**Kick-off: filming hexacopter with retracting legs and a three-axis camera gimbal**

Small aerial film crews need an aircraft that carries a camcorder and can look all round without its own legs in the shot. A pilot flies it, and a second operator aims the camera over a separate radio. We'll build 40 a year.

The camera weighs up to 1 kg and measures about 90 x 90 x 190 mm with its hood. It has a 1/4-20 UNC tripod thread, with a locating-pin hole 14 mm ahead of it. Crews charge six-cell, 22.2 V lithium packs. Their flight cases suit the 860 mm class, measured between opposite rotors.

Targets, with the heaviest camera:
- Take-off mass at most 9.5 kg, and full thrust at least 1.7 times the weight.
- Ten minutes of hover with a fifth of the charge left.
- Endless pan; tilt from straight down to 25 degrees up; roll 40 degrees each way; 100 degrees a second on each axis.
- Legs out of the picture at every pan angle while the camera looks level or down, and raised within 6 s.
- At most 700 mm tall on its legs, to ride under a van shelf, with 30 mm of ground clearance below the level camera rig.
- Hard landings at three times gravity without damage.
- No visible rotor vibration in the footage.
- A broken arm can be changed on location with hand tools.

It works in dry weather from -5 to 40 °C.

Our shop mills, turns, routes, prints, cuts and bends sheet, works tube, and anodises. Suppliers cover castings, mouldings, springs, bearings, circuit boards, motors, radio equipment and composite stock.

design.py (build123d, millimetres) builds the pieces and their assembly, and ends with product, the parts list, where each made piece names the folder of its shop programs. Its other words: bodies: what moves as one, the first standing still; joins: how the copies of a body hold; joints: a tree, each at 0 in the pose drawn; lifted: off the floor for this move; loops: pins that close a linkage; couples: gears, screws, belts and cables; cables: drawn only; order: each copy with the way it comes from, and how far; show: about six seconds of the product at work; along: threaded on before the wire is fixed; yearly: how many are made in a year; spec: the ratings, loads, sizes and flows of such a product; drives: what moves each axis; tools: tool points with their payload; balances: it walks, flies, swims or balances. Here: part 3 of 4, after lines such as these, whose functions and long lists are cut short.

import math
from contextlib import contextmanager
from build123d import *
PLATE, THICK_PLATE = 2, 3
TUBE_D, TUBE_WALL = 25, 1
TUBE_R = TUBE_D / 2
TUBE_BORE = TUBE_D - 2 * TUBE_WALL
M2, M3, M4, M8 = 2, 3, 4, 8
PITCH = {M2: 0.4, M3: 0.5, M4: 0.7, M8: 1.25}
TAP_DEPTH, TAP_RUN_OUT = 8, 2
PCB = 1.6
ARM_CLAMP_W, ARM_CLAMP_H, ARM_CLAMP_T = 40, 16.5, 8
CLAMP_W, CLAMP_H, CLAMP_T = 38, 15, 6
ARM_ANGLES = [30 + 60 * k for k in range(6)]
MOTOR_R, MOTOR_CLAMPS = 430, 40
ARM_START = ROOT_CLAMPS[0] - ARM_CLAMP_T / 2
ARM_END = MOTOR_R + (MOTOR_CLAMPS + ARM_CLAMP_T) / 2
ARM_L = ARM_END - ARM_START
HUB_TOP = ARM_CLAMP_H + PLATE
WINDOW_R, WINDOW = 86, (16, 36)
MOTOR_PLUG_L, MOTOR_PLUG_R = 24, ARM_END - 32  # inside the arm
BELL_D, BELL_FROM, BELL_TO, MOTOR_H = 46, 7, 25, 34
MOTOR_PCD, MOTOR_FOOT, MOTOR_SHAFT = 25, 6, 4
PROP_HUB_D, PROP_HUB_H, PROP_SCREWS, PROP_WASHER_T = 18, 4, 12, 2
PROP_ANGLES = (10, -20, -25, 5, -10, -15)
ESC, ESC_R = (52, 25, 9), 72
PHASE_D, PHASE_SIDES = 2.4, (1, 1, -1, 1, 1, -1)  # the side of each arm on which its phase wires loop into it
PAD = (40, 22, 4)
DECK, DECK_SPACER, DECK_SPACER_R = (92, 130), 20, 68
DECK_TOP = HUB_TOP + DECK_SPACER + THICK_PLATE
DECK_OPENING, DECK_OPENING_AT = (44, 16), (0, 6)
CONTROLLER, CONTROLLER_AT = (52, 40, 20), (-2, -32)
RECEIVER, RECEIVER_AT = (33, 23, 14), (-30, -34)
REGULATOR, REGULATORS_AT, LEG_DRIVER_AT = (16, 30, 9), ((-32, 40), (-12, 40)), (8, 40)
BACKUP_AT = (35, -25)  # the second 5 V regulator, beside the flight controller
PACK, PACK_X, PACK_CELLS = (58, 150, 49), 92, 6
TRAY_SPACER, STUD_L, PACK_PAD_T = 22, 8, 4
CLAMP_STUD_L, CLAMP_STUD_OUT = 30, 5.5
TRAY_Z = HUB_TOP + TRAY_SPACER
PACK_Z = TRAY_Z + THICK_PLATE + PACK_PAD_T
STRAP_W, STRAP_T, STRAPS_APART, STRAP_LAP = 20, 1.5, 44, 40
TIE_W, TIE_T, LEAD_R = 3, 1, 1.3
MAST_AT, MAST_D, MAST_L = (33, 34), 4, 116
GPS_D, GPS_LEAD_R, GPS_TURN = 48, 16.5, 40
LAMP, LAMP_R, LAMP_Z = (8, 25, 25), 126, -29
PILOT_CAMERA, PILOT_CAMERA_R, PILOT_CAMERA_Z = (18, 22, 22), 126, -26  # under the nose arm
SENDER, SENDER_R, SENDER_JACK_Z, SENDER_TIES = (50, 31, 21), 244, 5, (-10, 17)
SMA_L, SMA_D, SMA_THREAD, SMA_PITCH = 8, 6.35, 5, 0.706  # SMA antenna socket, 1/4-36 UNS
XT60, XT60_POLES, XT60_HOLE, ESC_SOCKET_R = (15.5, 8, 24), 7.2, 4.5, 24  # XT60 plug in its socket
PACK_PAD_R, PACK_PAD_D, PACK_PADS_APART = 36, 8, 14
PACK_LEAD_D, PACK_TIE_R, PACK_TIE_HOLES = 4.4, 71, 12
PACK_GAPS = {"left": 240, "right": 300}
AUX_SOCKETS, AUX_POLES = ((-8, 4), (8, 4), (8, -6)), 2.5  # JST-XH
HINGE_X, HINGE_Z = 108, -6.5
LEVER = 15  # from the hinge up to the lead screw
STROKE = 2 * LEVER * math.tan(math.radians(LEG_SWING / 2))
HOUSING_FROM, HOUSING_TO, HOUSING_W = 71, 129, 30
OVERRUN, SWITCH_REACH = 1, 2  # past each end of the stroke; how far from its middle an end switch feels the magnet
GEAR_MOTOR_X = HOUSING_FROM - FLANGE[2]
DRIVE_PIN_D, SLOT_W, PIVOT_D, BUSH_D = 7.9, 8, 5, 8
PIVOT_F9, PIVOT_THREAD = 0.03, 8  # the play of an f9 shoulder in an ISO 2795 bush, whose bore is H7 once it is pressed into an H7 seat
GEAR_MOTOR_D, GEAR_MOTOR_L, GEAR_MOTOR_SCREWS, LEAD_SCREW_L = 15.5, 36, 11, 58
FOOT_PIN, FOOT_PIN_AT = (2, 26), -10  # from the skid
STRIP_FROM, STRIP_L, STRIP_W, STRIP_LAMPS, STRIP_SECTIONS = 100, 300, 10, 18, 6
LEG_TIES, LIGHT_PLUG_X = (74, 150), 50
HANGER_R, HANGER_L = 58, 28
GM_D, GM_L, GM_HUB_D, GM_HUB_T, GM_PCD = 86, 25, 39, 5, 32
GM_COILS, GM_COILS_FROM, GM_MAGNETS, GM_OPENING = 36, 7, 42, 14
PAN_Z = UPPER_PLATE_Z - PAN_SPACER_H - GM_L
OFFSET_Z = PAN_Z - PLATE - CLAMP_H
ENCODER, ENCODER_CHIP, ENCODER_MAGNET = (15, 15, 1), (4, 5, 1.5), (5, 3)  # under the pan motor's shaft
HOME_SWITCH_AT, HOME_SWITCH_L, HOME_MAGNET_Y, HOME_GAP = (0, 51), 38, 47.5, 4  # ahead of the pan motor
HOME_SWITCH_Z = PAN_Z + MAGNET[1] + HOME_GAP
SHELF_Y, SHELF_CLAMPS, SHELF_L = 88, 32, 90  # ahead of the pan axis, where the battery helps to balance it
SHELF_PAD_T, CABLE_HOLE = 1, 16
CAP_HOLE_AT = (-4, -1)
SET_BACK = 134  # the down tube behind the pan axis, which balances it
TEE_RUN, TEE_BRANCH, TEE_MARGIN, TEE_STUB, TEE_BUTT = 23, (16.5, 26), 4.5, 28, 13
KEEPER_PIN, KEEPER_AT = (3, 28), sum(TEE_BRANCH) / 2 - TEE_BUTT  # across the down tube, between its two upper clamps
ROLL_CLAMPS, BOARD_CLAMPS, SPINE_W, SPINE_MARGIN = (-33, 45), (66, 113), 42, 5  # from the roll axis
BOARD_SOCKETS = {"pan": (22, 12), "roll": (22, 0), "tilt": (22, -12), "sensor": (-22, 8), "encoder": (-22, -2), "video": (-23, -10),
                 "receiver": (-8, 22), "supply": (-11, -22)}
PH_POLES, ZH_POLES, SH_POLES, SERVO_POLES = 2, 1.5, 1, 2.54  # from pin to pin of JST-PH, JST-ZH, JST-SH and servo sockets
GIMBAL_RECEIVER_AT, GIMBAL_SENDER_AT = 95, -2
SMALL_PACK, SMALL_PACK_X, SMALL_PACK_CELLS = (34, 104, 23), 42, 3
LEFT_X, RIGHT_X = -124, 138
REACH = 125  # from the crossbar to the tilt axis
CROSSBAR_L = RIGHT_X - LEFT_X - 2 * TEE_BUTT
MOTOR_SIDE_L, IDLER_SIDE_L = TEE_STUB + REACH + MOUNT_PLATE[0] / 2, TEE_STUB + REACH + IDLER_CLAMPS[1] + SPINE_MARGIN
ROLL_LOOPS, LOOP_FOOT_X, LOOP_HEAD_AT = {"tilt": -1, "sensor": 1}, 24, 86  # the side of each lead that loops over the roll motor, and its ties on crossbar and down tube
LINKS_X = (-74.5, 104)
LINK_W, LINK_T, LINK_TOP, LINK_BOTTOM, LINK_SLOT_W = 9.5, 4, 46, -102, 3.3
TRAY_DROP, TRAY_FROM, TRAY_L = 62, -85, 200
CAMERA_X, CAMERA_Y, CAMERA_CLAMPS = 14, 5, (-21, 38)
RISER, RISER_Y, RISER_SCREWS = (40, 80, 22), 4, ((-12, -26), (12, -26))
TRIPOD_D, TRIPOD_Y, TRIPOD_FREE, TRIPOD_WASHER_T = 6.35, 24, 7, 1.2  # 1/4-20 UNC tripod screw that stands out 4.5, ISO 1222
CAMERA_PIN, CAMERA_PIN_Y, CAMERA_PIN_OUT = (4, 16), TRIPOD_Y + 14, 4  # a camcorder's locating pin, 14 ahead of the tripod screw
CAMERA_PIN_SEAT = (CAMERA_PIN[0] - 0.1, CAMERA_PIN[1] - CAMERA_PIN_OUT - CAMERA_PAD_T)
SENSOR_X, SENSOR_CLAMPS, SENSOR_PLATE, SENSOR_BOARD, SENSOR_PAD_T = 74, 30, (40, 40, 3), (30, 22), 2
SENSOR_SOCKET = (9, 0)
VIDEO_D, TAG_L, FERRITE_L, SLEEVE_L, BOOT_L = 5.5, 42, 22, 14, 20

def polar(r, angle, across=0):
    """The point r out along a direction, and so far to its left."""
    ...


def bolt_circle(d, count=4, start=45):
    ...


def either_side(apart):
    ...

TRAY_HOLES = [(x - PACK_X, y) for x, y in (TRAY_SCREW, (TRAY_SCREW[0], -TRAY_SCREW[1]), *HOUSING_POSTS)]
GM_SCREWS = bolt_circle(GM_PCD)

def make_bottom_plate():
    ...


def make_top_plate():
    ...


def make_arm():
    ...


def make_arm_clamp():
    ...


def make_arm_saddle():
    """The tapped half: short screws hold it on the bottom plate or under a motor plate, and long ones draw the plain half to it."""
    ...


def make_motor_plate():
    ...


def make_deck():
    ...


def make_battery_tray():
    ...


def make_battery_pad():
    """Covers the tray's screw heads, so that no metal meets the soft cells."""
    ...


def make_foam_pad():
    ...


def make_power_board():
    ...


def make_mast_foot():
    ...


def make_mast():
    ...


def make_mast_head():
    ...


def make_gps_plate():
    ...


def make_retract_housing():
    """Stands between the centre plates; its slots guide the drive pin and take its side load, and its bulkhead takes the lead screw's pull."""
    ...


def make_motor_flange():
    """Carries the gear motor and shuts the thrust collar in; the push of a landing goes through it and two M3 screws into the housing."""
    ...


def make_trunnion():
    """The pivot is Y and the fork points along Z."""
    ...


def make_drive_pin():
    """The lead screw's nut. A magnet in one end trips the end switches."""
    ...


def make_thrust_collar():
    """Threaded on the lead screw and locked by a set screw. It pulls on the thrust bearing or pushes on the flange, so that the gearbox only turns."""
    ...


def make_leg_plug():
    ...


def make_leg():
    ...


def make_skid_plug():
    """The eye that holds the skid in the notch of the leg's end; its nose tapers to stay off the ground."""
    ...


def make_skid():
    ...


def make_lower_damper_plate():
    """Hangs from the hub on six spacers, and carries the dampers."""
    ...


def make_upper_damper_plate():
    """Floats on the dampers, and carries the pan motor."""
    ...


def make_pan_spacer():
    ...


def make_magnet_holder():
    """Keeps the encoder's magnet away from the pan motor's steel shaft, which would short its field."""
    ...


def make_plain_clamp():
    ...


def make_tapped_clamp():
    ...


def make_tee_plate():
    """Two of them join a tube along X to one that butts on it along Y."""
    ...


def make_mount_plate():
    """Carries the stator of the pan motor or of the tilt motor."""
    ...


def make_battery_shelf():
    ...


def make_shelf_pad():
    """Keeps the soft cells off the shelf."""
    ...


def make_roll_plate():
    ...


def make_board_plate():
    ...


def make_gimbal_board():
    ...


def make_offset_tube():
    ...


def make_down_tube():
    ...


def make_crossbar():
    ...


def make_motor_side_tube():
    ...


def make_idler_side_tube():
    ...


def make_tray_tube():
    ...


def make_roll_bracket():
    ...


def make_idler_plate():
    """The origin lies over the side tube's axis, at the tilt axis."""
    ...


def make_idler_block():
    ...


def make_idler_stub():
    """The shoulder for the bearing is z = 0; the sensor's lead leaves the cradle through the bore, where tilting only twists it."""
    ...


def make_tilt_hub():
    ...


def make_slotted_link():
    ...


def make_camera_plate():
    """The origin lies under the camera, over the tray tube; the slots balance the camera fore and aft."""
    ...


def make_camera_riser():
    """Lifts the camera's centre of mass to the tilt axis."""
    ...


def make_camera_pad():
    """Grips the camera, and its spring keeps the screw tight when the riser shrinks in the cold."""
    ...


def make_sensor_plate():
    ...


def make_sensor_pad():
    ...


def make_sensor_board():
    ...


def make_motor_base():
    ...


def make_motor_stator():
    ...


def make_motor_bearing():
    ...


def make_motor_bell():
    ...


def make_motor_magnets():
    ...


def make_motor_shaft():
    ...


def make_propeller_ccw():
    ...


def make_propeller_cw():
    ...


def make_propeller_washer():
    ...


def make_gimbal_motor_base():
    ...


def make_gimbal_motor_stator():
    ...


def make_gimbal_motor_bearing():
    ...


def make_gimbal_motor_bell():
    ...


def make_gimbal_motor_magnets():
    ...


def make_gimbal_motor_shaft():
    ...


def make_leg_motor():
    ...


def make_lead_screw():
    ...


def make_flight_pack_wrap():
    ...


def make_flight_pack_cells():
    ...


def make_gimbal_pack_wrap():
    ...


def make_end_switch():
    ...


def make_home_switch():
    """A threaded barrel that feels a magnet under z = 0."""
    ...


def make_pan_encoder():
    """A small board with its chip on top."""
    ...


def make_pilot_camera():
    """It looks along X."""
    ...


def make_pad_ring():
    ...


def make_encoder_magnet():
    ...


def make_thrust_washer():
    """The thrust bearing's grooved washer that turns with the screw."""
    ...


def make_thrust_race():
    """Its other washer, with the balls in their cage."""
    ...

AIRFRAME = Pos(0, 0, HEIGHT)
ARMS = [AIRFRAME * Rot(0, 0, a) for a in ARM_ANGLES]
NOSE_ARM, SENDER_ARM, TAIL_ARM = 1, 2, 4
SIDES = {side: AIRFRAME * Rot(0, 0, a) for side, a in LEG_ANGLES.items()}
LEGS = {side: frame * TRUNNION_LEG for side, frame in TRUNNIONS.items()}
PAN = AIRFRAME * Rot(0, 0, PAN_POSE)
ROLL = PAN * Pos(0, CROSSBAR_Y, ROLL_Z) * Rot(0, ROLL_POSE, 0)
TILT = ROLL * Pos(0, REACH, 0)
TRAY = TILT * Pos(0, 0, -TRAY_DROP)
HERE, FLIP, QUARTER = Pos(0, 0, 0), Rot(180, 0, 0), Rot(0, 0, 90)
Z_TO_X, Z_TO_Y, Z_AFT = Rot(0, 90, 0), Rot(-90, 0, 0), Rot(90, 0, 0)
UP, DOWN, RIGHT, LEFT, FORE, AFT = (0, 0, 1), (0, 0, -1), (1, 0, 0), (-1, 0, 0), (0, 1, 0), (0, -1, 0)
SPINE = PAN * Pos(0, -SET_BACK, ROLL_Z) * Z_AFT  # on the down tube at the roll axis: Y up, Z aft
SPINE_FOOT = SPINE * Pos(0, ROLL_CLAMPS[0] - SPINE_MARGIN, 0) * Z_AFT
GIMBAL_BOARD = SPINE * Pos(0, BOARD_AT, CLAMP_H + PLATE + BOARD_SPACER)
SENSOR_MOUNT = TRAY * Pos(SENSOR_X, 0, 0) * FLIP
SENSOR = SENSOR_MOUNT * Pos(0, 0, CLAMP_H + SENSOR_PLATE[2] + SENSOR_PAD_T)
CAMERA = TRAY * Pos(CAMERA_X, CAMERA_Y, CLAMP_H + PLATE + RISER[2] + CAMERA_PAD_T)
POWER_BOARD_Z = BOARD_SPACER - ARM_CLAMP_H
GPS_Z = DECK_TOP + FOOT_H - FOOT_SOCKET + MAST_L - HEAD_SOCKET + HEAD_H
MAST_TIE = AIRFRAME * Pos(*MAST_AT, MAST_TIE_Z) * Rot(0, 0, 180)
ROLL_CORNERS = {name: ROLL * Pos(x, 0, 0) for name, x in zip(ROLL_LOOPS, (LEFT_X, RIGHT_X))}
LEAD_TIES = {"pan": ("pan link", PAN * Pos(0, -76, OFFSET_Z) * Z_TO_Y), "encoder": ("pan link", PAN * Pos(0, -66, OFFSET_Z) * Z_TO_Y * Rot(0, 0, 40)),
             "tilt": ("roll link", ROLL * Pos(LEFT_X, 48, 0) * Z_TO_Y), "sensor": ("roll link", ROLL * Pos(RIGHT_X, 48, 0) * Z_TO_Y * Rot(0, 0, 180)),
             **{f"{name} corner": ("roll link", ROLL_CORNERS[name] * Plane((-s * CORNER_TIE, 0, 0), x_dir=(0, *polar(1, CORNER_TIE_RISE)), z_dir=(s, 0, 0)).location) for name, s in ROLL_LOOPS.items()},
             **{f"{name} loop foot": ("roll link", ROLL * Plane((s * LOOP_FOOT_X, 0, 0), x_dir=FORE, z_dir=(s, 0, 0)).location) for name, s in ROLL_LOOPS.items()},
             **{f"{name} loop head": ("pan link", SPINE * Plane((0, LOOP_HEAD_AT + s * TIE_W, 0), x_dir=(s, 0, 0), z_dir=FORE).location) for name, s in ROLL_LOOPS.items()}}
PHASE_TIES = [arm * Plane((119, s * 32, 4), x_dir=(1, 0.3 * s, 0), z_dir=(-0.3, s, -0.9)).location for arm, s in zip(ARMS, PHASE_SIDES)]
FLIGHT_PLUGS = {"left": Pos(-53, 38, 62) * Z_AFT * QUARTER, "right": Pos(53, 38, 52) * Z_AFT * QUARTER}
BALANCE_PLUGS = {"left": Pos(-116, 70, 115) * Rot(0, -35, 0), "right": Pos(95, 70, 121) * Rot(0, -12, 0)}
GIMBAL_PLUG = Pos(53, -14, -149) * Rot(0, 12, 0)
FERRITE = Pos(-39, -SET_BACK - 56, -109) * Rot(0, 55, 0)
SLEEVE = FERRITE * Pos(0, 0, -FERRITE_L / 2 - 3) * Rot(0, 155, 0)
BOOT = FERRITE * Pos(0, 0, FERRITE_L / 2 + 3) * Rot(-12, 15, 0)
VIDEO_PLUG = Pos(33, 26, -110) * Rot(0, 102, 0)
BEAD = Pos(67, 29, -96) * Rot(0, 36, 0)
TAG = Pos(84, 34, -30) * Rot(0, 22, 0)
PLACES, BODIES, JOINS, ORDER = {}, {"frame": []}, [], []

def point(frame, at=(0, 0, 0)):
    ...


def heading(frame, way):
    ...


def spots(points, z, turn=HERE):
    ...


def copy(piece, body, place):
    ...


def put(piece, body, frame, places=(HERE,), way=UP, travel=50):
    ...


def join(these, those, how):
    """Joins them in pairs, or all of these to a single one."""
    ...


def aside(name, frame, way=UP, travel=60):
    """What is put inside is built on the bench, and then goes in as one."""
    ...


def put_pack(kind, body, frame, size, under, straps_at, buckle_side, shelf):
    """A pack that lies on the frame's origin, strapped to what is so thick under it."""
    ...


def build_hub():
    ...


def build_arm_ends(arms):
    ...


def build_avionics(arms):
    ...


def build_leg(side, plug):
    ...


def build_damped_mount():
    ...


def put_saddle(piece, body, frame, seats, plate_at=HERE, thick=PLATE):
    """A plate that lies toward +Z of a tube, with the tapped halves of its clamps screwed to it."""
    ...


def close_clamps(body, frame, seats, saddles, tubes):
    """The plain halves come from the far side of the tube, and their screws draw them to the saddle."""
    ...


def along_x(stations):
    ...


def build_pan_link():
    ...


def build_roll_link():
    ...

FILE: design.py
def build_cradle(stubs):
    body, seats = "cradle", [HERE, Pos(0, -TRAY_DROP, 0)]
    links, saddles = [TILT * Pos(x, 0, 0) * Z_AFT for x in LINKS_X], []
    for name, link in zip(("left link", "right link"), links):
        with aside(name, link, travel=40):
            saddles.append(put_saddle("Slotted link", body, link, seats, thick=LINK_T)[1])
    tray = put("Tray tube", body, TRAY, [Pos(TRAY_FROM, 0, 0) * Z_TO_X], FORE)
    for link, halves, stub in zip(links, saddles, stubs):
        close_clamps(body, link, seats, halves, [stub, *tray] * 2)

    seats = along_x(either_side(SENSOR_CLAMPS))
    with aside("sensor mount", SENSOR_MOUNT):
        plate, saddles = put_saddle("Sensor plate", body, SENSOR_MOUNT, seats, thick=SENSOR_PLATE[2])
        pad = join(put("Sensor pad", body, SENSOR, [Pos(0, 0, -SENSOR_PAD_T)]), plate, "glue")
        join(put("Sensor board", body, SENSOR), pad, "glue")
    close_clamps(body, SENSOR_MOUNT, seats, saddles, tray)

    seats, shoe = along_x(CAMERA_CLAMPS), TRAY * Pos(CAMERA_X, 0, CLAMP_H)
    with aside("camera shoe", shoe):
        _, saddles = put_saddle("Camera plate", body, TRAY, seats, Pos(CAMERA_X, 0, 0))
        riser = put("Camera riser", body, shoe, [Pos(0, 0, PLATE)])
        join(put("Camera pin", body, shoe, [Pos(0, CAMERA_PIN_Y, PLATE + RISER[2] - CAMERA_PIN_SEAT[1])]), riser, "press")
        put("Camera pad", body, shoe, [Pos(0, 0, PLATE + RISER[2])])
        put("Screw M3x8", body, shoe, spots(RISER_SCREWS, 0, FLIP), DOWN)
    close_clamps(body, TRAY, seats, saddles, tray)
    lift, reach = Vector(heading(CAMERA, UP)) * (CAMERA_PIN_OUT + 2), Vector(heading(CAMERA, FORE)) * 160
    ORDER.append({"put": [copy("Camera", body, CAMERA)], "path": [list(lift), list(reach)]})
    for piece, z in (("Camera washer", 0), ("Camera screw", -TRIPOD_WASHER_T)):
        put(piece, body, shoe, spots([(0, TRIPOD_Y)], z, FLIP), DOWN)


def fit_packs(shelf):
    for side, frame in SIDES.items():
        tray_at = frame * Pos(PACK_X, 0, TRAY_Z)
        tray = put("Battery tray", "frame", tray_at)
        put("Screw M3x8", "frame", tray_at, spots(TRAY_HOLES, THICK_PLATE))
        join(put("Battery pad", "frame", tray_at, [Pos(0, 0, THICK_PLATE)]), tray, "glue")
        put_pack("Flight", "frame", Pos(*point(frame, (PACK_X, 0, PACK_Z))), PACK, THICK_PLATE + PACK_PAD_T, either_side(STRAPS_APART), -1, tray[0])
    shelf_at = PAN * Pos(SMALL_PACK_X, SHELF_Y, OFFSET_Z - CLAMP_H)
    join(put("Shelf pad", "pan link", shelf_at, way=FORE, travel=100), [shelf], "glue")
    put_pack("Gimbal", "pan link", shelf_at * Pos(0, 0, SHELF_PAD_T), SMALL_PACK, PLATE + SHELF_PAD_T, [0], 1, shelf)
    put("Flight plug", "frame", AIRFRAME, FLIGHT_PLUGS.values(), FORE, 80)
    put("Balance plug", "frame", AIRFRAME, BALANCE_PLUGS.values())
    put("Gimbal plug", "pan link", PAN, [GIMBAL_PLUG * Rot(0, 0, 180)], RIGHT)  # an XT60's flat side is plus
    put("Ferrite", "pan link", PAN, [FERRITE], LEFT)
    put("Cable sleeve", "pan link", PAN, [SLEEVE], AFT)
    put("Cable boot", "pan link", PAN, [BOOT], AFT)
    put("Video plug", "cradle", TILT, [VIDEO_PLUG], FORE)
    put("Ferrite bead", "cradle", TILT, [BEAD], FORE)
    put("Cable tag", "cradle", TILT, [TAG], FORE)


def fit_propellers():
    for k, arm in enumerate(ARMS):
        hub, rotor = arm * Pos(MOTOR_R, 0, HUB_TOP + MOTOR_H) * Rot(0, 0, PROP_ANGLES[k] - ARM_ANGLES[k]), f"rotor {k + 1}"
        put("Propeller CW" if k % 2 else "Propeller CCW", rotor, hub)
        put("Propeller washer", rotor, hub, [Pos(0, 0, PROP_HUB_H)])
        put("Screw M3x12", rotor, hub, spots(bolt_circle(PROP_SCREWS, 2, 90), PROP_HUB_H + PROP_WASHER_T))


def build():
    arms, plugs = build_hub()
    for side, plug in plugs.items():
        build_leg(side, plug)
    build_arm_ends(arms)
    build_avionics(arms)
    build_damped_mount()
    shelf = build_pan_link()
    build_cradle(build_roll_link())
    fit_packs(shelf)
    fit_propellers()


build()

# ---------------------------------------------------------------- cables
# Signal and video leads are drawn as one sheath each, and a balance lead as three of its seven wires
CABLES = []
RED, DARK, ORANGE, YELLOW, PALE = "#d8362c rubber", "black rubber", "#d9772c rubber", "#d9b02c rubber", "#c9cacc rubber"
POLES = ((RED, 1), (DARK, -1))
TWIN, PHASES = (RED, DARK), (DARK, DARK, DARK)


def run(body, frame, *points):
    """Points of a cable on one body; a point may come as a pair with its direction."""
    return [(body, Vector(point(frame, p[0])), Vector(heading(frame, p[1]))) if len(p) == 2 else (body, Vector(point(frame, p)), None) for p in points]


def lead(d, cores, *runs, from_pins=None, to_pins=None):
    """Cores of one size that lie side by side; at a socket they part, the first to pin 1."""
    stations = [station for part in runs for station in part]
    chords = [(b[1] - a[1]).normalized() for a, b in zip(stations, stations[1:])]
    ways = [(before + after if given is None else given).normalized() for (_, _, given), before, after in zip(stations, chords[:1] + chords, chords + chords[-1:])]
    sides = [Plane((0, 0, 0), z_dir=ways[0]).x_dir]
    for before, after in zip(ways, ways[1:]):
        sides.append(sides[-1] - (before + after) * (sides[-1].dot(after) / (1 + before.dot(after))))
    spread = d / 2 / math.sin(math.pi / len(cores)) if len(cores) > 1 else 0
    lay = sides[-1].get_signed_angle(Vector(to_pins[0]) - stations[-1][1], ways[-1]) if to_pins else 0
    for k, (finish, (u, v)) in enumerate(zip(cores, bolt_circle(2 * spread, len(cores), lay))):
        through = [[body, *[[round(c, 3) for c in vector] for vector in (at + side * u + way.cross(side) * v, way)]] for (body, at, _), way, side in zip(stations, ways, sides)]
        for end, pins in ((through[0], from_pins), (through[-1], to_pins)):
            if pins:
                end[1] = pins[k]
        CABLES.append({"d": d, "finish": finish, "through": through})


def cable(d, finish, *runs):
    lead(d, [finish], *runs)


def on_hub(*points, angle=0):
    return run("frame", AIRFRAME * Rot(0, 0, angle), *points)


def to_controller(x):
    """Up through the deck and into the flight controller's sockets."""
    face = CONTROLLER_AT[1] + CONTROLLER[1] / 2 - 2
    return on_hub(((x, DECK_OPENING_AT[1] - 3, DECK_TOP), UP), ((x, face, DECK_TOP + PAD[2] + CONTROLLER[2] / 2), AFT))


def to_module(at, x, side=0):
    """Up through the deck and into the near end of a regulator or the leg driver."""
    return on_hub(((x, DECK_OPENING_AT[1] + 1, DECK_TOP - 4), UP), ((at[0] + side, at[1] - REGULATOR[1] / 2, DECK_TOP + REGULATOR[2] / 2), FORE))


def to_socket(name, height=16):
    """Down into a keyed socket of the gimbal board."""
    return run("pan link", GIMBAL_BOARD, ((*BOARD_SOCKETS[name], height), DOWN), ((*BOARD_SOCKETS[name], PCB), DOWN))


def socket_pins(at, count, pitch=PH_POLES, board=GIMBAL_BOARD):
    """Of a socket that stands along its board's Y, from pin 1."""
    return [point(board, (at[0], at[1] + (k - (count - 1) / 2) * pitch, PCB)) for k in range(count)]


def under_tie(name):
    return run(*LEAD_TIES[name], ((TUBE_R + LEAD_R, 0, 0), DOWN))


def over_corner(name):
    """From the side tube over the corner's upper plate, between its screw heads, to the crossbar: behind the sweep of the slotted link."""
    inward, on_plate = -ROLL_LOOPS[name], CLAMP_H + PLATE + 1.5 * LEAD_R
    way = ((13, 39, 7), (10, 33, 16), (9, 24, on_plate), (13, 11, on_plate), (29, 8, on_plate))
    return under_tie(name) + run("roll link", ROLL_CORNERS[name], *[(inward * x, y, z) for x, y, z in way]) + under_tie(f"{name} corner")


def over_roll_motor(name):
    """Along the crossbar nearly to the roll axis, in a free loop with slack for the whole of roll to the down tube, and round the board's edge."""
    s = ROLL_LOOPS[name]
    return (run("roll link", ROLL, (s * 62, 13, 7), (s * 46, 17, 1)) + under_tie(f"{name} loop foot") + run("roll link", ROLL, (s * 11, 15, 5), ((s * 5, 17, 22), UP))
            + run("pan link", SPINE, (s * 8, 74, -68), (s * 14, 106, -44), (s * 19, 104, -14)) + under_tie(f"{name} loop head")
            + run("pan link", SPINE, (s * 21, 72, 1), (s * 30, 60, 12), (s * 30, 50, 32)))

def wire_rotors():
    plug_z, esc_z, esc_in, esc_out = POWER_BOARD_Z + PCB + XT60[2], HUB_TOP + PAD[2] + ESC[2] / 2, ESC_R - ESC[0] / 2, ESC_R + ESC[0] / 2
    for arm, angle, s, tie in zip(ARMS, ARM_ANGLES, PHASE_SIDES, PHASE_TIES):
        for k in (-1, 0, 1):
            z, pole = 6 + 2.6 * k, polar(3.4, 270 + 120 * k)
            cable(PHASE_D, DARK, run("frame", arm, ((esc_out, s * (2 - 4 * k), esc_z), RIGHT), (119 + 2.5 * k, s * (14 - 2 * k), 22)), run("frame", tie, ((k * PHASE_D, 0, 0), UP)),
                  run("frame", arm, (102, s * 44, z - 11), (80, s * 40, z - 6), (50, s * 25.5, z), ((37, s * 12, z - 3), (0, -s, 0)), ((ARM_START, 0, 2.6 * k), RIGHT),
                      ((MOTOR_PLUG_R - MOTOR_PLUG_L / 2, *pole), RIGHT)))
            cable(PHASE_D, DARK, run("frame", arm, ((MOTOR_PLUG_R + MOTOR_PLUG_L / 2, *pole), RIGHT), ((ARM_END - 2, 2.5 * k, 4), RIGHT), ((ARM_END + 6.5, 2.5 * k, TUBE_R), UP),
                                 ((ARM_END - 2, 2.5 * k, HUB_TOP + 2), LEFT), ((MOTOR_R + 17, 2.5 * k, HUB_TOP + 2), LEFT)))
        for finish, pole in POLES:
            y = pole * XT60_POLES / 2
            cable(3, finish, run("frame", arm, ((ESC_SOCKET_R, y, plug_z), UP), ((esc_in - 9, y, esc_z), RIGHT), ((esc_in, y, esc_z), RIGHT)))
        cable(1.5, ORANGE, run("frame", arm, ((esc_in, 0, esc_z), LEFT), (32, 0, esc_z)), to_controller(polar(14, angle)[0] + polar(3, angle)[1]))


def wire_packs():
    end, top = PACK[1] / 2, PACK_Z + PACK[2]
    for (side, plug), s in zip(FLIGHT_PLUGS.items(), (-1, 1)):
        for finish, pole in POLES:
            across = pole * s * PACK_LEAD_D / 2
            cable(PACK_LEAD_D, finish, on_hub(((s * (PACK_X - 6), end, top - 18 - 5 * pole), FORE), (s * 70, end + 17, top - 24 - 5 * pole), (s * 54, end, plug.position.Z + 4 - 5 * pole)),
                  run("frame", AIRFRAME * plug, ((-5 * pole, 0, -17), UP)))
            arch = [(-53 - 3 * pole, -14, 74 - 4 * pole), (-53 - 3 * pole, -52, 84 - 3 * pole), (-58 - 4 * pole, -88, 66)] if s < 0 else \
                   [(43 - 3 * pole, -8, 70), (34 - 3 * pole, -34, 84), (42 - 3 * pole, -68, 70)]
            cable(PACK_LEAD_D, finish, run("frame", AIRFRAME * plug, ((-5 * pole, 0, 17), UP)), on_hub(*arch),
                  on_hub((114, 4 * s + 2 * across, 30), (106, 2 * across, 2), ((PACK_TIE_R + 4, across, PACK_LEAD_D / 2 - ARM_CLAMP_H), LEFT), ((PACK_TIE_R - 1, across, PACK_LEAD_D / 2 - ARM_CLAMP_H), LEFT),
                         (57, 1.4 * across, -7), ((46, 2.4 * across, -2), LEFT), ((PACK_PAD_R, pole * s * PACK_PADS_APART / 2, POWER_BOARD_Z + PCB), (-0.5, 0, -1)), angle=PACK_GAPS[side]))
        root = (BALANCE_PLUGS[side].position.X + (10 if s < 0 else 2), end - 5, top)
        for k, finish in zip((-1, 0, 1), (RED, YELLOW, DARK)):
            cable(1.5, finish, on_hub(((root[0] + 1.5 * k, *root[1:]), UP)), run("frame", AIRFRAME * BALANCE_PLUGS[side], ((5 * k, 0, 0), UP)))


def wire_avionics():
    five, twelve = REGULATORS_AT
    level, far = DECK_TOP + REGULATOR[2] / 2, five[1] + REGULATOR[1] / 2
    socket_y, socket_z = CONTROLLER_AT[1] + CONTROLLER[1] / 2 - 2, DECK_TOP + PAD[2] + CONTROLLER[2] / 2
    for at, (x, y), rise in zip(REGULATORS_AT, AUX_SOCKETS, (-17, -11)):
        for finish, pole in POLES:
            cable(1.6, finish, on_hub(((x + pole * AUX_POLES / 2, y, POWER_BOARD_Z + PCB), UP)), to_module(at, rise + pole, pole))
    lead(1.3, (*TWIN, YELLOW), on_hub(((five[0], far, level), FORE), (five[0], far + 8, level + 8), (five[0], far - 4, level + 15), (-22, 10, socket_z + 4), ((-20, socket_y, socket_z + 3), AFT)))
    lead(1.3, TWIN, on_hub(((twelve[0], far, level), FORE), (twelve[0] + 10, far + 9, level), ((LEG_DRIVER_AT[0], far, level), AFT)))
    cable(1.5, ORANGE, on_hub(((LEG_DRIVER_AT[0], far - REGULATOR[1], level + 2), AFT), ((7, socket_y, socket_z + 3), AFT)))
    # The second 5 V regulator has its own socket on the power board and its own input on the flight controller
    (x, y), (u, v), half = BACKUP_AT, AUX_SOCKETS[2], REGULATOR[1] / 2
    lead(1.6, TWIN, on_hub(((x, y + half, level), FORE), (26, -1, level + 4), ((17, 2, DECK_TOP - 4), DOWN), (14, -8, 14), ((u, v, 2), DOWN), ((u, v, POWER_BOARD_Z + PCB), DOWN)),
         to_pins=socket_pins((u, v), 2, AUX_POLES, AIRFRAME * Pos(0, 0, POWER_BOARD_Z)))
    lead(1.3, TWIN, on_hub(((x, y - half, level), AFT), (x, y - half - 8, level + 8), (x, y - half + 4, level + 15), (30, -8, 60), (24, 0, 57), ((18, socket_y, socket_z - 2.5), AFT)))
    receiver = (RECEIVER_AT[0] - RECEIVER[2] / 2, RECEIVER_AT[1] + RECEIVER[0] / 2)
    cable(1.5, ORANGE, on_hub(((*receiver, socket_z), FORE), (-30, -6, socket_z), ((-22, socket_y, socket_z), AFT)))
    cable(0.8, PALE, on_hub(((receiver[0] - 3, -22, DECK_TOP + RECEIVER[1]), UP), (-43, -18, 86), (-36, -14, 108), (-33, -12, 128), (-35, -12, 146)))
    cable(1, DARK, on_hub(((receiver[0] - 5, -34, DECK_TOP + RECEIVER[1]), UP), (-42, -34, 84), (-30, -34, 93), (-12, -34, 83), (4, -34, 68)))

    coils = [(*polar(5.5, 270 + 90 * k), GPS_Z - 16 - 10 * k) for k in range(7)]
    cable(2.6, DARK, run("frame", AIRFRAME * Pos(*MAST_AT, 0), ((*polar(-GPS_LEAD_R, GPS_TURN), GPS_Z + PLATE), DOWN), (*polar(2 - GPS_LEAD_R, GPS_TURN), GPS_Z - 8), *coils),
          run("frame", MAST_TIE, ((MAST_D / 2 + LEAD_R, 0, 0), DOWN)), on_hub((24, 29, 84), (19, 20, 76), (8, 16, 71), (-2, 26, 69), (8, 38, 68), (20, 28, 67), (18, 4, 62), ((17, socket_y, socket_z + 3), AFT)))
    cable(2, DARK, run("frame", ARMS[TAIL_ARM], ((LAMP_R, -LAMP[1] / 2, LAMP_Z), AFT), (122, -24, -22), (104, -32, -12)), on_hub((84, 12, -5), (58, 0, 3), (28, 0, 5), (16, 0, 10), (12, 0, 22), angle=240), to_controller(-6))
    lead(1.2, TWIN, run("frame", ARMS[SENDER_ARM], ((SENDER_R - SENDER[0] / 2, 0, -TUBE_R - 4), LEFT), (190, 0, -14), (135, -3, -14), (112, -24, -12)),
          on_hub((84, 8, -10), (56, 0, -9), (24, 0, -2), (14, 0, 18), angle=120), to_module(twelve, -7, 4))
    lead(1.1, (*TWIN, YELLOW), run("frame", ARMS[NOSE_ARM], ((PILOT_CAMERA_R, PILOT_CAMERA[1] / 2, PILOT_CAMERA_Z), FORE)), on_hub((112, 0, -23), angle=120),
         run("frame", ARMS[SENDER_ARM], (122, -22, -20), (145, 1, -16), (190, 4, -14.5), ((SENDER_R - SENDER[0] / 2, 4, -TUBE_R - 4), RIGHT)))
    cable(2, DARK, on_hub(((*HOME_SWITCH_AT, HOME_SWITCH_Z + HOME_SWITCH_L), UP), (2, 60, -24), (20, 72, -24)),
          on_hub(((WINDOW_R, 6, -HUB_TOP), UP), (76, 2, -9), (56, 0, -7), (24, 0, -2), (14, 0, 18), angle=60), to_module(LEG_DRIVER_AT, 14, 7))


def wire_legs():
    for (side, frame), s in zip(SIDES.items(), (1, -1)):
        screw_z, leg = HINGE_Z + LEVER, f"{side} leg"
        lead(1.2, TWIN, run("frame", frame, ((GEAR_MOTOR_X - GEAR_MOTOR_L, 0, screw_z), LEFT), (19, 0, 17)), to_module(LEG_DRIVER_AT, 7 + s, 2 * s))
        for k, x in enumerate(either_side(STROKE + 2 * SWITCH_REACH)):
            z = -11 - 2 * k
            cable(1.2, YELLOW, run("frame", frame, ((HINGE_X + x, HOUSING_W / 2 + 1.5, screw_z - 6), DOWN), ((HINGE_X + x - 12, 17, z), LEFT), (73, 17, z), (66, 10, z + 2), (58, 4, z + 4),
                                   (46, 2, z + 6), (24, 1, -k), (15, 1, 16)), to_module(LEG_DRIVER_AT, 7 + s * (3 + k), s * (4 + k)))
        lead(1.1, TWIN, run(leg, LEGS[side], ((STRIP_FROM, -s * (TUBE_R + 1), 0), LEFT), (88, -s * 12, -8), (75, -s * 5, -15.5), ((LIGHT_PLUG_X + 12, 0, -TUBE_R - 2.5), LEFT)))
        lead(1.1, TWIN, run(leg, LEGS[side], ((LIGHT_PLUG_X - 12, 0, -TUBE_R - 2.5), LEFT), (29, -12, -15), (16, -24, -12)),
              run("frame", frame, (96, -22, -10), (73, -17, -9), (66, -10, -8), (58, -4, -8), (46, -2, -7), (24, -1, -2), (15, -1, 14)), to_module(REGULATORS_AT[1], -3 + s, 6 + s / 2))


def wire_gimbal():
    pan, roll, tilt = "pan link", "roll link", "cradle"
    pack_end, pack_z = SHELF_Y - SMALL_PACK[1] / 2, OFFSET_Z - CLAMP_H + 7
    for finish, pole in POLES:
        cable(2.6, finish, run(pan, PAN, ((SMALL_PACK_X - 7 * pole, pack_end, pack_z), AFT), (SMALL_PACK_X - 5 * pole, 4, -116)), run(pan, PAN * GIMBAL_PLUG, ((3.5 * pole, 0, 12), DOWN)))
        cable(2.6, finish, run(pan, PAN * GIMBAL_PLUG, ((3.5 * pole, 0, -12), DOWN)), run(pan, PAN, (50 + 3 * pole, -28, -169), (42 + pole, -46, -150 + 3 * pole), (28, -74, -128 + 5 * pole), (25, -104, -128 + 3 * pole)),
              run(pan, SPINE, (24 + 1.4 * pole, 112, 0), (26 + 1.4 * pole, 94, 26)), run(pan, GIMBAL_BOARD, (10, 12 + 2 * pole, 22), (-5 + 2 * pole, -9, 24)),
              run(pan, GIMBAL_BOARD * Pos(*BOARD_SOCKETS["supply"], 0), ((2.5 * pole, 0, 13), DOWN), ((2.5 * pole, 0, PCB), DOWN)))
    lead(1.1, PHASES, run(pan, PAN, ((27, -22.5, PAN_Z + GM_COILS_FROM), DOWN), (26, -30, PAN_Z - 4), (24, -50, -89)), under_tie("pan"),
         run(pan, PAN, (22, -100, -101), (23, -124, -126)), run(pan, SPINE, (23, 112, 14), (25, 90, 36)), to_socket("pan", 12), to_pins=socket_pins(BOARD_SOCKETS["pan"], 3))
    lead(0.9, (DARK, RED, DARK), run(pan, PAN, ((ENCODER[0] / 2, 0, PAN_Z - PLATE - 1.2), RIGHT), (19, -5, PAN_Z - 6), (24, -26, -92), (22, -47, -100)), under_tie("encoder"),
         run(pan, PAN, (21, -98, -107), (23, -120, -128)), run(pan, SPINE, (23, 108, 11), (22, 84, 40), (0, 66, 48)), to_socket("encoder", 12),
         to_pins=socket_pins(BOARD_SOCKETS["encoder"], 3, ZH_POLES))
    lead(1.1, PHASES, run(pan, SPINE, ((32, 18, -CLAMP_H - PLATE - GM_COILS_FROM), UP), (36, 28, 10), (33, 44, 36)), to_socket("roll", 12), to_pins=socket_pins(BOARD_SOCKETS["roll"], 3))
    lead(1.1, PHASES, run(roll, ROLL, ((LEFT_X + CLAMP_H + PLATE + GM_COILS_FROM, REACH, 34), LEFT), (LEFT_X + 6, REACH - 8, 33), (LEFT_X + 1, REACH - 40, 23), (LEFT_X + 6, 74, 21), (LEFT_X + 14, 61, 9)),
         over_corner("tilt"), over_roll_motor("tilt"), run(pan, SPINE, (-16, 42, 47), (8, 42, 47)), to_socket("tilt", 12), to_pins=socket_pins(BOARD_SOCKETS["tilt"], 3))
    lead(0.9, (DARK, RED, DARK, DARK), run(tilt, SENSOR, ((*SENSOR_SOCKET, PCB), UP), ((*SENSOR_SOCKET, 7), UP)), run(tilt, TILT, (93, -8, -97), (96, -24, -82), (96, -21, -50), (92, -5, -10), ((98, 0, 0), RIGHT)),
         run(roll, ROLL * Pos(RIGHT_X, REACH, 0), ((-12, 0, 0), RIGHT), (-5, -5, -6), (-4, -18, -17), (-5, -56, -17), (-13, -67, -8)), over_corner("sensor"),
         over_roll_motor("sensor"), run(pan, SPINE, (16, 50, 51), (-10, 60, 51)), to_socket("sensor", 12),
         from_pins=socket_pins(SENSOR_SOCKET, 4, SH_POLES, SENSOR), to_pins=socket_pins(BOARD_SOCKETS["sensor"], 4))
    for k, finish in enumerate((YELLOW, RED, ORANGE)):  # minus, 5 V, signal
        x, y = BOARD_SOCKETS["receiver"]
        cable(1.6, finish, run(pan, SPINE * Pos(0, GIMBAL_RECEIVER_AT, CLAMP_H + PLATE + RECEIVER[2]), ((-12 + 10.2 * k, 2 + (k - 1) * SERVO_POLES, -2), UP), (-12 + 7 * k, -6, 10 + k)),
              run(pan, GIMBAL_BOARD, ((x + (k - 1) * AUX_POLES, y, 11), DOWN), ((x + (k - 1) * AUX_POLES, y, PCB), DOWN)))
    lead(1.3, TWIN, run(pan, SPINE, ((-SENDER[1] / 2, 10, 30), LEFT), (-24, 20, 34), (-23, 36, 42)), to_socket("video", 11), to_pins=socket_pins(BOARD_SOCKETS["video"], 2))
    cable(1.2, PALE, run(pan, SPINE, ((11, GIMBAL_RECEIVER_AT + RECEIVER[1] / 2, 24), FORE), (22, 140, 30), (21, 170, 36), (4, 196, 36), (-28, 191, 36), (-58, 172, 36)))

    # The video cable: from the camera, round a coil and under the tray, in a wide loop up to the pan link, and down inside the down tube.
    # The loop hangs free, with 90 mm of slack for roll and tilt; its points are given to the nearest link
    cable(4, DARK, run(tilt, TILT, ((CAMERA_X + 36, 6, 10), RIGHT), (69, 8, 15), (84, 12, 0), (70, 16, -20), (55, 20, -5), (68, 15, 16), (84, 20, 21), (94, 31, 8)),
          run(tilt, TILT * TAG, ((0, 0, TAG_L / 2), DOWN), ((0, 0, 0), DOWN), ((0, 0, -TAG_L / 2), DOWN)), run(tilt, TILT, (78, 32, -72)),
          run(tilt, TILT * BEAD, ((0, 0, 10), DOWN), ((0, 0, 0), DOWN), ((0, 0, -10), DOWN)), run(tilt, TILT * VIDEO_PLUG, ((0, 0, 12), DOWN)))
    cable(VIDEO_D, DARK, run(tilt, TILT * VIDEO_PLUG, ((0, 0, -12), DOWN)), run(tilt, TILT, (-12, 26, -88), (-44, 28, -54), (-62, 47, 2)),
          run(roll, ROLL, (-63, REACH + 15, 58)), run(pan, PAN, (-65, -60, -180), (-63, -SET_BACK - 36, -150)),
          run(pan, PAN * SLEEVE, *[((0, 0, z), DOWN) for z in (SLEEVE_L, SLEEVE_L / 2, 0)]), run(pan, PAN * FERRITE, *[((0, 0, z), UP) for z in either_side(FERRITE_L / 2)]),
          run(pan, PAN * BOOT, *[((0, 0, z), UP) for z in (0, BOOT_L / 2, BOOT_L)]), run(pan, PAN * Pos(0, -SET_BACK, OFFSET_Z), ((CAP_HOLE_AT[0], -TEE_STUB - 4, CAP_HOLE_AT[1]), FORE), ((-3, -18, -1), FORE), ((0, -5, -20), DOWN)),
          run(pan, SPINE, ((0, ROLL_CLAMPS[1] - 5, 6), AFT)), run(pan, SPINE_FOOT, ((*CAP_HOLE_AT, -10), UP), ((*CAP_HOLE_AT, 2), UP)), run(pan, SPINE, (-12, -57, 6), (-27, -56, 26), (-25, -36, 34), ((-SENDER[1] / 2, -27, 32), (1, 0.8, 0))))


wire_rotors()
wire_packs()
wire_avionics()
wire_legs()
wire_gimbal()


# ---------------------------------------------------------------- list of pieces
LAMINATE = ("phenolic laminate", "#27282b plastic")
ACETAL = ("acetal (POM)", "#38393c plastic")
BLACK = ("aluminium 6061-T6", "#232427 anodised")
BLUE = ("aluminium 6061-T6", "#1b2c55 anodised")
BRIGHT = ("aluminium 6061-T6", "aluminium")
STRONG = ("aluminium 7075-T6", "#232427 anodised")
STIFF = STRONG
DRILLED_TUBE = BLACK
BRASS = ("brass C360", "brass")
RUBBER = ("rubber EPDM", "black rubber")
FOAM = ("foam", "black foam")
RED_FOAM = ("foam", "#c4283c foam")
FR4 = ("FR4", "#1a1c1b plastic")

ROTOR_MOTOR = "brushless outrunner motor 4014, 400 rpm/V, 22.2 V, 20 A, 28 A peak"
GIMBAL_MOTOR = "brushless gimbal motor 8108, 36N42P, hollow shaft, 10 ohms, 12 V, 1.1 A peak"
LEG_MOTOR = "16 mm gear motor with M4 lead screw, 12 V 0.4 A, 400 rpm, 0.3 mm end float"
FLIGHT_PACK = "lithium polymer battery pack 6S 22.2 V 5800 mAh 25C"
GIMBAL_PACK = "lithium polymer battery pack 3S 11.1 V 2200 mAh"
STRAIGHT_ANTENNA = "5.8 GHz cloverleaf antenna, SMA, straight"
BENT_ANTENNA = "5.8 GHz cloverleaf antenna, SMA, bendable"
BALL_THRUST = "ball thrust bearing F4-9M, 4 x 9 x 4"
CARBON_GRAMS = 0.117  # a millimetre of tube


def made(stock, *names):
    return {name: {"folder": name.lower().replace(" ", "_"), "material": stock[0], "finish": stock[1]} for name in names}


def unit(name, material, finish, grams, **more):
    return {"bought": name, "material": material, "finish": finish, "grams": grams, **more}


def stainless(name):
    return {"bought": name, "finish": "stainless steel"}


def tapped_holes(points, start, end, d=M3):
    return [{"male": False, "d": d, "pitch": PITCH[d], "from": [x, y, start], "to": [x, y, end]} for x, y in points]


def hexagon_spacer(length):
    return unit(f"hexagon spacer M3 x {length}, tapped at both ends", "aluminium", "aluminium", round(length / 19, 1), threads=tapped_holes([(0, 0)], 0, length))


def carbon_tube(length):
    return unit(f"roll-wrapped carbon-fibre tube {TUBE_D} x {TUBE_BORE}, 0 and 45 degree plies, cut to {length:g}", "carbon fibre", LAMINATE[1], round(length * CARBON_GRAMS))


def spring_pin(d, length):
    return unit(f"slotted spring pin ISO 8752, {d} x {length}", "steel", "steel", round(d * d * length / 250, 1))


def nylon_tie(length):
    return unit(f"cable tie 3 x {length}", "PA6", "black plastic", length / 250, flexible=True)


SMA_NUT = [{"male": False, "d": SMA_D, "pitch": SMA_PITCH, "from": [0, 0, 0], "to": [0, 0, SMA_THREAD + 0.5]}]
SMA_JACK = [{"male": True, "d": SMA_D, "pitch": SMA_PITCH, "from": [SENDER[0] / 2, 0, SENDER_JACK_Z], "to": [SENDER[0] / 2 + SMA_THREAD, 0, SENDER_JACK_Z]}]
TRIPOD_PITCH, TRIPOD_SCREW_L = 1.27, 31.75

MADE = {
    **made(LAMINATE, "Bottom plate", "Top plate", "Deck", "Battery tray", "GPS plate", "Lower damper plate", "Upper damper plate", "Board plate", "Idler plate", "Camera plate"),
    **made(BLACK, "Arm clamp", "Arm saddle", "Mast foot", "Retract housing", "Motor flange", "Plain clamp", "Tapped clamp", "Idler block", "Idler stub", "Tilt hub"),
    **made(DRILLED_TUBE, "Leg", "Offset tube", "Down tube"),
    **made(ACETAL, "Camera riser"),
    **made(RUBBER, "Camera pad"),
    **made(BRIGHT, "Propeller washer", "Mast head", "Skid", "Skid plug", "Roll bracket", "Sensor plate"),
    **made(FOAM, "Battery pad", "Foam pad", "Shelf pad", "Sensor pad"),
    **made(FR4, "Power board", "Gimbal board", "Sensor board"),
    **made(STIFF, "Mast", "Tee plate", "Mount plate", "Battery shelf", "Roll plate", "Motor plate", "Slotted link"),
    **made(STRONG, "Trunnion", "Leg plug"),
    **made(BRASS, "Drive pin", "Thrust collar", "Magnet holder"),
    **made(RED_FOAM, "Pad ring"),
    **made(BLUE, "Pan spacer"),
}
BOUGHT = {
    "Arm": carbon_tube(ARM_L),
    "Crossbar": carbon_tube(CROSSBAR_L),
    "Motor side tube": carbon_tube(MOTOR_SIDE_L),
    "Idler side tube": carbon_tube(IDLER_SIDE_L),
    "Tray tube": carbon_tube(TRAY_L),
    "Motor base": unit(ROTOR_MOTOR, "aluminium", BLACK[1], 22, threads=tapped_holes(bolt_circle(MOTOR_PCD), 0, MOTOR_FOOT)),
    "Motor stator": unit(ROTOR_MOTOR, "copper", "copper", 80),
    "Motor bearing": unit(ROTOR_MOTOR, "steel", "steel", 1),
    "Motor bell": unit(ROTOR_MOTOR, "aluminium", BLACK[1], 20, threads=tapped_holes(bolt_circle(PROP_SCREWS, 2, 90), MOTOR_H, BELL_TO + 1)),
    "Motor magnets": unit(ROTOR_MOTOR, "steel", "steel", 24),
    "Motor shaft": unit(ROTOR_MOTOR, "steel", "steel", 4),
    "Propeller CCW": unit("carbon propeller 15 x 5, anticlockwise", "carbon fibre", "#55575c plastic", 24),
    "Propeller CW": unit("carbon propeller 15 x 5, clockwise", "carbon fibre", "#55575c plastic", 24),
    "Gimbal motor base": unit(GIMBAL_MOTOR, "aluminium", BLACK[1], 42, threads=tapped_holes(GM_SCREWS, 0, GM_HUB_T)),
    "Gimbal motor stator": unit(GIMBAL_MOTOR, "copper", "copper", 110),
    "Gimbal motor bearing": unit(GIMBAL_MOTOR, "steel", "steel", 6),
    "Gimbal motor bell": unit(GIMBAL_MOTOR, "aluminium", BLACK[1], 30, threads=tapped_holes(GM_SCREWS, GM_L, GM_L - GM_HUB_T)),
    "Gimbal motor magnets": unit(GIMBAL_MOTOR, "steel", "blackened steel", 30),
    "Gimbal motor shaft": unit(GIMBAL_MOTOR, "steel", "steel", 12),
    "Leg motor": unit(LEG_MOTOR, "steel", "steel", 26, threads=tapped_holes(bolt_circle(GEAR_MOTOR_SCREWS, 2, 0), 0, -5, M2)),
    "Lead screw": unit(LEG_MOTOR, "steel", "steel", 5, threads=[{"male": True, "d": M4, "pitch": PITCH[M4], "from": [0, 0, 0], "to": [0, 0, LEAD_SCREW_L]}]),
    "End switch": unit("Hall-effect end switch 5 V", "PBT", "black plastic", 1),
    "Thrust washer": unit(BALL_THRUST, "steel", "steel", 0.4),
    "Thrust race": unit(BALL_THRUST, "steel", "steel", 0.8),
    "Home switch": unit(f"Hall-effect proximity switch M8 x {HOME_SWITCH_L}, 5 V", "PBT", "black plastic", 4,
                        threads=[{"male": True, "d": M8, "pitch": PITCH[M8], "from": [0, 0, 0], "to": [0, 0, HOME_SWITCH_L]}]),
    "Pan encoder": unit("magnetic angle encoder module AS5600, PWM output, 3.3 V 0.02 W", "FR4", "#1a1c1b plastic", 1),
    "Encoder magnet": unit(f"disc magnet {ENCODER_MAGNET[0]} x {ENCODER_MAGNET[1]}, N35, magnetised across", "neodymium", "chrome", 0.4),
    "Pilot camera": unit("pilot's video camera with saddle mount, 12 V 1 W", "ABS", "black plastic", 14),
    "Flight pack wrap": unit(FLIGHT_PACK, "PVC", "#e6cf2e plastic", 25),
    "Flight pack cells": unit(FLIGHT_PACK, "lithium polymer", "#dfe2e4 plastic", 800),
    "Gimbal pack wrap": unit(GIMBAL_PACK, "PVC", "#1450b4 plastic", 8),
    "Gimbal pack cells": unit(GIMBAL_PACK, "lithium polymer", "#dfe2e4 plastic", 175),
    "Flight strap": unit("hook-and-loop battery strap 20 x 300", "fabric", "#9fd646 fabric", 6),
    "Gimbal strap": unit("hook-and-loop battery strap 20 x 200", "fabric", "#3fb873 fabric", 4),
    "Buckle": unit("buckle for 20 mm strap", "PA6", "black plastic", 1),
    "Video plug": unit("in-line video plug and socket", "PVC", "#b8303c plastic", 4),
    "Flight plug": unit("XT90-S anti-spark plug and socket, 90 A", "PA6", "#e8b830 plastic", 15),
    "Gimbal plug": unit("XT60 plug and socket, 60 A", "PA6", "#e8b830 plastic", 7),
    "Controller plug": unit("XT60 plug and upright board socket, 60 A", "PA6", "#e8b830 plastic", 7),
    "Motor plug": unit("MT60 three-pole plug and socket, 30 A", "PA6", "black plastic", 7),
    "Balance plug": unit("JST-XH balance plug, 7 poles", "PA6", "white plastic", 1),
    "Light plug": unit("JST-RCY plug and socket, 3 A", "PA6", "#a81c24 plastic", 1),
    "Speed controller": unit("brushless speed controller 40 A, 6S, sleeved", "FR4", "#d8343f plastic", 42),
    "Flight controller": unit("flight controller with gyroscopes, accelerometers, barometer and two power inputs, 5 V 3 W", "aluminium", "#c4c6c8 paint", 85),
    "Receiver": unit("2.4 GHz radio receiver, 8 channels, 5 V 0.5 W", "ABS", "#2c2d33 plastic", 12),
    "Regulator 5 V": unit("switching regulator 22.2 V to 5 V 3 A, fused, with voltage sense output", "ABS", "#44464a plastic", 14),
    "Regulator 12 V": unit("switching regulator 22.2 V to 12 V 3 A, fused", "ABS", "#44464a plastic", 14),
    "Leg driver": unit("two-channel retract driver with end and home switch inputs and an override command, 12 V 2 A", "ABS", "black plastic", 9),
    "GPS": unit("GPS and compass module 5 V 0.3 W", "ABS", "white plastic", 22),
    "Status lamp": unit("status LED module 5 V 1 W", "aluminium", "#8e9089 paint", 13),
    "Light strip": unit("self-adhesive LED strip 12 V 1.4 W, red, 300 mm", "PET", "#f2e6e8 plastic", 5),
    "Video sender": unit("5.8 GHz video transmitter with fan, 12 V 5 W", "aluminium", "#26272a paint", 45, threads=SMA_JACK),
    "Straight antenna": unit(STRAIGHT_ANTENNA, "ABS", "white plastic", 10),
    "Straight antenna plug": unit(STRAIGHT_ANTENNA, "brass", "brass", 2, threads=SMA_NUT),
    "Bent antenna": unit(BENT_ANTENNA, "ABS", "white plastic", 10),
    "Bent antenna plug": unit(BENT_ANTENNA, "brass", "brass", 2, threads=SMA_NUT),
    "Ferrite": unit("clip-on ferrite for 6 mm cable", "PA6", "#38393c plastic", 16),
    "Ferrite bead": unit("sleeved ferrite bead for 4 mm cable", "PVC", "black plastic", 4),
    "Cable sleeve": unit("strain relief sleeve for 5.5 mm cable", "PVC", "#b8303c plastic", 0.5),
    "Cable boot": unit("moulded boot for 5.5 mm cable", "PVC", "#303134 plastic", 3),
    "Cable tag": unit(f"cable tag 16 x {TAG_L}", "PP", "#cfc01c plastic", 1),
    "Camera": unit("camcorder with lens hood and its own battery", "ABS", "#3c3d42 plastic", 650,
                   threads=[{"male": False, "d": TRIPOD_D, "pitch": TRIPOD_PITCH, "from": [0, TRIPOD_Y - CAMERA_Y, 0], "to": [0, TRIPOD_Y - CAMERA_Y, 7]}]),
    "Camera screw": unit("socket cap screw 1/4-20 UNC x 1 1/4, with nylon locking patch", "stainless steel", "stainless steel", 10,
                         threads=[{"male": True, "d": TRIPOD_D, "pitch": TRIPOD_PITCH, "from": [0, 0, 0], "to": [0, 0, -TRIPOD_SCREW_L]}]),
    "Soft damper": unit("gimbal damper ball 18 x 12, 40 Shore A", "silicone", "#1a8cc4 rubber", 2),
    "Firm damper": unit("gimbal damper ball 18 x 12, 60 Shore A", "rubber", "black rubber", 2),
    "Skid pad": unit("ribbed foam skid sleeve 12 x 27 x 84", "foam", "#303034 foam", 5),
    "Skid cap": unit("rubber end cap for 12 mm tube", "rubber", "black rubber", 2),
    "Tube cap": unit("ribbed end plug for 25 x 1 tube", "rubber", "#303134 rubber", 2),
    "Cable cap": unit("ribbed end plug for 25 x 1 tube, with cable hole", "rubber", "#303134 rubber", 2),
    "Tail marker": unit("adhesive-lined reflective shrink sleeve 25 x 100", "PVC", "#f0601c plastic", 3),
    "Leg tie": nylon_tie(100),
    "Lead tie": nylon_tie(100),
    "Mast tie": nylon_tie(80),
    "Phase tie": nylon_tie(80),
    "Pack lead tie": nylon_tie(80),
    "Safety tie": nylon_tie(80),
    "Arm sender tie": nylon_tie(160),
    "Gimbal sender tie": nylon_tie(200),
    "Hanger spacer": hexagon_spacer(HANGER_L),
    "Deck spacer": hexagon_spacer(DECK_SPACER),
    "Tray post": hexagon_spacer(TRAY_SPACER),
    "Tray spacer": unit(f"hexagon spacer M3 x {TRAY_SPACER}, with a stud at one end", "aluminium", "aluminium", 1.8,
                        threads=[*tapped_holes([(0, 0)], TRAY_SPACER, TRAY_SPACER - TAP_DEPTH), {"male": True, "d": M3, "pitch": PITCH[M3], "from": [0, 0, 0], "to": [0, 0, -STUD_L]}]),
    "Board spacer": unit("nylon spacer 3.2 x 6 x 5", "PA6", "white plastic", 0.1),
    "Pivot bush": unit("sintered bronze bush ISO 2795, 5 x 8 x 16", "sintered bronze", "bronze", 3),
    "Idler inner ring": {"bought": "BEARING 688"},
    "Idler outer ring": {"bought": "BEARING 688"},
    "Camera washer": unit("plain washer 1/4 inch, 7.1 x 16 x 1.2", "stainless steel", "stainless steel", 1.5),
    "Pivot screw": unit(f"shoulder screw {PIVOT_D} f9 x {HOUSING_W}, M4", "steel", "blackened steel", 7,
                        threads=[{"male": True, "d": M4, "pitch": PITCH[M4], "from": [0, 0, -HOUSING_W], "to": [0, 0, -HOUSING_W - PIVOT_THREAD]}]),
    "Clamp stud": unit(f"stud bolt DIN 976, M3 x {CLAMP_STUD_L}", "stainless steel", "stainless steel", 1.3,
                       threads=[{"male": True, "d": M3, "pitch": PITCH[M3], "from": [0, 0, 0], "to": [0, 0, CLAMP_STUD_L]}]),
    "Pivot nut": stainless("ISO10511 M4"),
    "Switch nut": stainless("ISO4035 M8"),
    "Foot pin": spring_pin(*FOOT_PIN),
    "Keeper pin": spring_pin(*KEEPER_PIN),
    "Camera pin": {"bought": "ISO2338 4x16"},
    "Cross pin": {"bought": "ISO2338 3x16"},
    "Magnet": {"bought": "MAGNET 4x2"},
    "Locknut": stainless("ISO10511 M3"),
    "Set screw": stainless("ISO4026 M3x6"),
    "Collar screw": stainless("ISO4026 M2x2"),
    "Screw M2x6": stainless("ISO4762 M2x6"),
    "Cap screw M3x12": stainless("ISO4762 M3x12"),
    "Cap screw M3x25": stainless("ISO4762 M3x25"),
    "Screw M3x6": stainless("ISO7380 M3x6"),
    "Screw M3x8": stainless("ISO7380 M3x8"),
    "Screw M3x10": stainless("ISO7380 M3x10"),
    "Screw M3x12": stainless("ISO7380 M3x12"),
    "Screw M3x14": stainless("ISO7380 M3x14"),
    "Screw M3x22": stainless("ISO7380 M3x22"),
    "Screw M3x25": stainless("ISO7380 M3x25"),
    "Screw M3x30": stainless("ISO7380 M3x30"),
    "Screw M4x8": stainless("ISO7380 M4x8"),
}


def copies(name, piece):
    return [place * piece for place in PLACES[name]]


if __name__ == "__main__":
    assembly = Compound(children=[
        *copies("Bottom plate", make_bottom_plate()),  # Bottom plate
        *copies("Top plate", make_top_plate()),  # Top plate
        *copies("Arm", make_arm()),  # Arm
        *copies("Arm clamp", make_arm_clamp()),  # Arm clamp
        *copies("Arm saddle", make_arm_saddle()),  # Arm saddle
        *copies("Motor plate", make_motor_plate()),  # Motor plate
        *copies("Propeller washer", make_propeller_washer()),  # Propeller washer
        *copies("Deck", make_deck()),  # Deck
        *copies("Battery tray", make_battery_tray()),  # Battery tray
        *copies("Battery pad", make_battery_pad()),  # Battery pad
        *copies("Foam pad", make_foam_pad()),  # Foam pad
        *copies("Power board", make_power_board()),  # Power board
        *copies("Mast foot", make_mast_foot()),  # Mast foot
        *copies("Mast", make_mast()),  # Mast
        *copies("Mast head", make_mast_head()),  # Mast head
        *copies("GPS plate", make_gps_plate()),  # GPS plate
        *copies("Retract housing", make_retract_housing()),  # Retract housing
        *copies("Motor flange", make_motor_flange()),  # Motor flange
        *copies("Trunnion", make_trunnion()),  # Trunnion
        *copies("Drive pin", make_drive_pin()),  # Drive pin
        *copies("Thrust collar", make_thrust_collar()),  # Thrust collar
        *copies("Leg plug", make_leg_plug()),  # Leg plug
        *copies("Leg", make_leg()),  # Leg
        *copies("Skid plug", make_skid_plug()),  # Skid plug
        *copies("Skid", make_skid()),  # Skid
        *copies("Pad ring", make_pad_ring()),  # Pad ring
        *copies("Lower damper plate", make_lower_damper_plate()),  # Lower damper plate
        *copies("Upper damper plate", make_upper_damper_plate()),  # Upper damper plate
        *copies("Pan spacer", make_pan_spacer()),  # Pan spacer
        *copies("Magnet holder", make_magnet_holder()),  # Magnet holder
        *copies("Plain clamp", make_plain_clamp()),  # Plain clamp
        *copies("Tapped clamp", make_tapped_clamp()),  # Tapped clamp
        *copies("Tee plate", make_tee_plate()),  # Tee plate
        *copies("Mount plate", make_mount_plate()),  # Mount plate
        *copies("Battery shelf", make_battery_shelf()),  # Battery shelf
        *copies("Shelf pad", make_shelf_pad()),  # Shelf pad
        *copies("Roll plate", make_roll_plate()),  # Roll plate
        *copies("Board plate", make_board_plate()),  # Board plate
        *copies("Gimbal board", make_gimbal_board()),  # Gimbal board
        *copies("Offset tube", make_offset_tube()),  # Offset tube
        *copies("Down tube", make_down_tube()),  # Down tube
        *copies("Crossbar", make_crossbar()),  # Crossbar
        *copies("Motor side tube", make_motor_side_tube()),  # Motor side tube
        *copies("Idler side tube", make_idler_side_tube()),  # Idler side tube
        *copies("Tray tube", make_tray_tube()),  # Tray tube
        *copies("Roll bracket", make_roll_bracket()),  # Roll bracket
        *copies("Idler plate", make_idler_plate()),  # Idler plate
        *copies("Idler block", make_idler_block()),  # Idler block
        *copies("Idler stub", make_idler_stub()),  # Idler stub
        *copies("Tilt hub", make_tilt_hub()),  # Tilt hub
        *copies("Slotted link", make_slotted_link()),  # Slotted link
        *copies("Camera plate", make_camera_plate()),  # Camera plate
        *copies("Camera riser", make_camera_riser()),  # Camera riser
        *copies("Camera pad", make_camera_pad()),  # Camera pad
        *copies("Sensor plate", make_sensor_plate()),  # Sensor plate
        *copies("Sensor pad", make_sensor_pad()),  # Sensor pad
        *copies("Sensor board", make_sensor_board()),  # Sensor board

        *copies("Motor base", make_motor_base()),  # Motor base
        *copies("Motor stator", make_motor_stator()),  # Motor stator
        *copies("Motor bearing", make_motor_bearing()),  # Motor bearing
        *copies("Motor bell", make_motor_bell()),  # Motor bell
        *copies("Motor magnets", make_motor_magnets()),  # Motor magnets
        *copies("Motor shaft", make_motor_shaft()),  # Motor shaft
        *copies("Propeller CCW", make_propeller_ccw()),  # Propeller CCW
        *copies("Propeller CW", make_propeller_cw()),  # Propeller CW
        *copies("Gimbal motor base", make_gimbal_motor_base()),  # Gimbal motor base
        *copies("Gimbal motor stator", make_gimbal_motor_stator()),  # Gimbal motor stator
        *copies("Gimbal motor bearing", make_gimbal_motor_bearing()),  # Gimbal motor bearing
        *copies("Gimbal motor bell", make_gimbal_motor_bell()),  # Gimbal motor bell
        *copies("Gimbal motor magnets", make_gimbal_motor_magnets()),  # Gimbal motor magnets
        *copies("Gimbal motor shaft", make_gimbal_motor_shaft()),  # Gimbal motor shaft
        *copies("Leg motor", make_leg_motor()),  # Leg motor
        *copies("Lead screw", make_lead_screw()),  # Lead screw
        *copies("End switch", make_end_switch()),  # End switch
        *copies("Thrust washer", make_thrust_washer()),  # Thrust washer
        *copies("Thrust race", make_thrust_race()),  # Thrust race
        *copies("Home switch", make_home_switch()),  # Home switch
        *copies("Pan encoder", make_pan_encoder()),  # Pan encoder
        *copies("Encoder magnet", make_encoder_magnet()),  # Encoder magnet
        *copies("Pilot camera", make_pilot_camera()),  # Pilot camera
        *copies("Flight pack wrap", make_flight_pack_wrap()),  # Flight pack wrap
        *copies("Flight pack cells", make_flight_pack_cells()),  # Flight pack cells
        *copies("Gimbal pack wrap", make_gimbal_pack_wrap()),  # Gimbal pack wrap
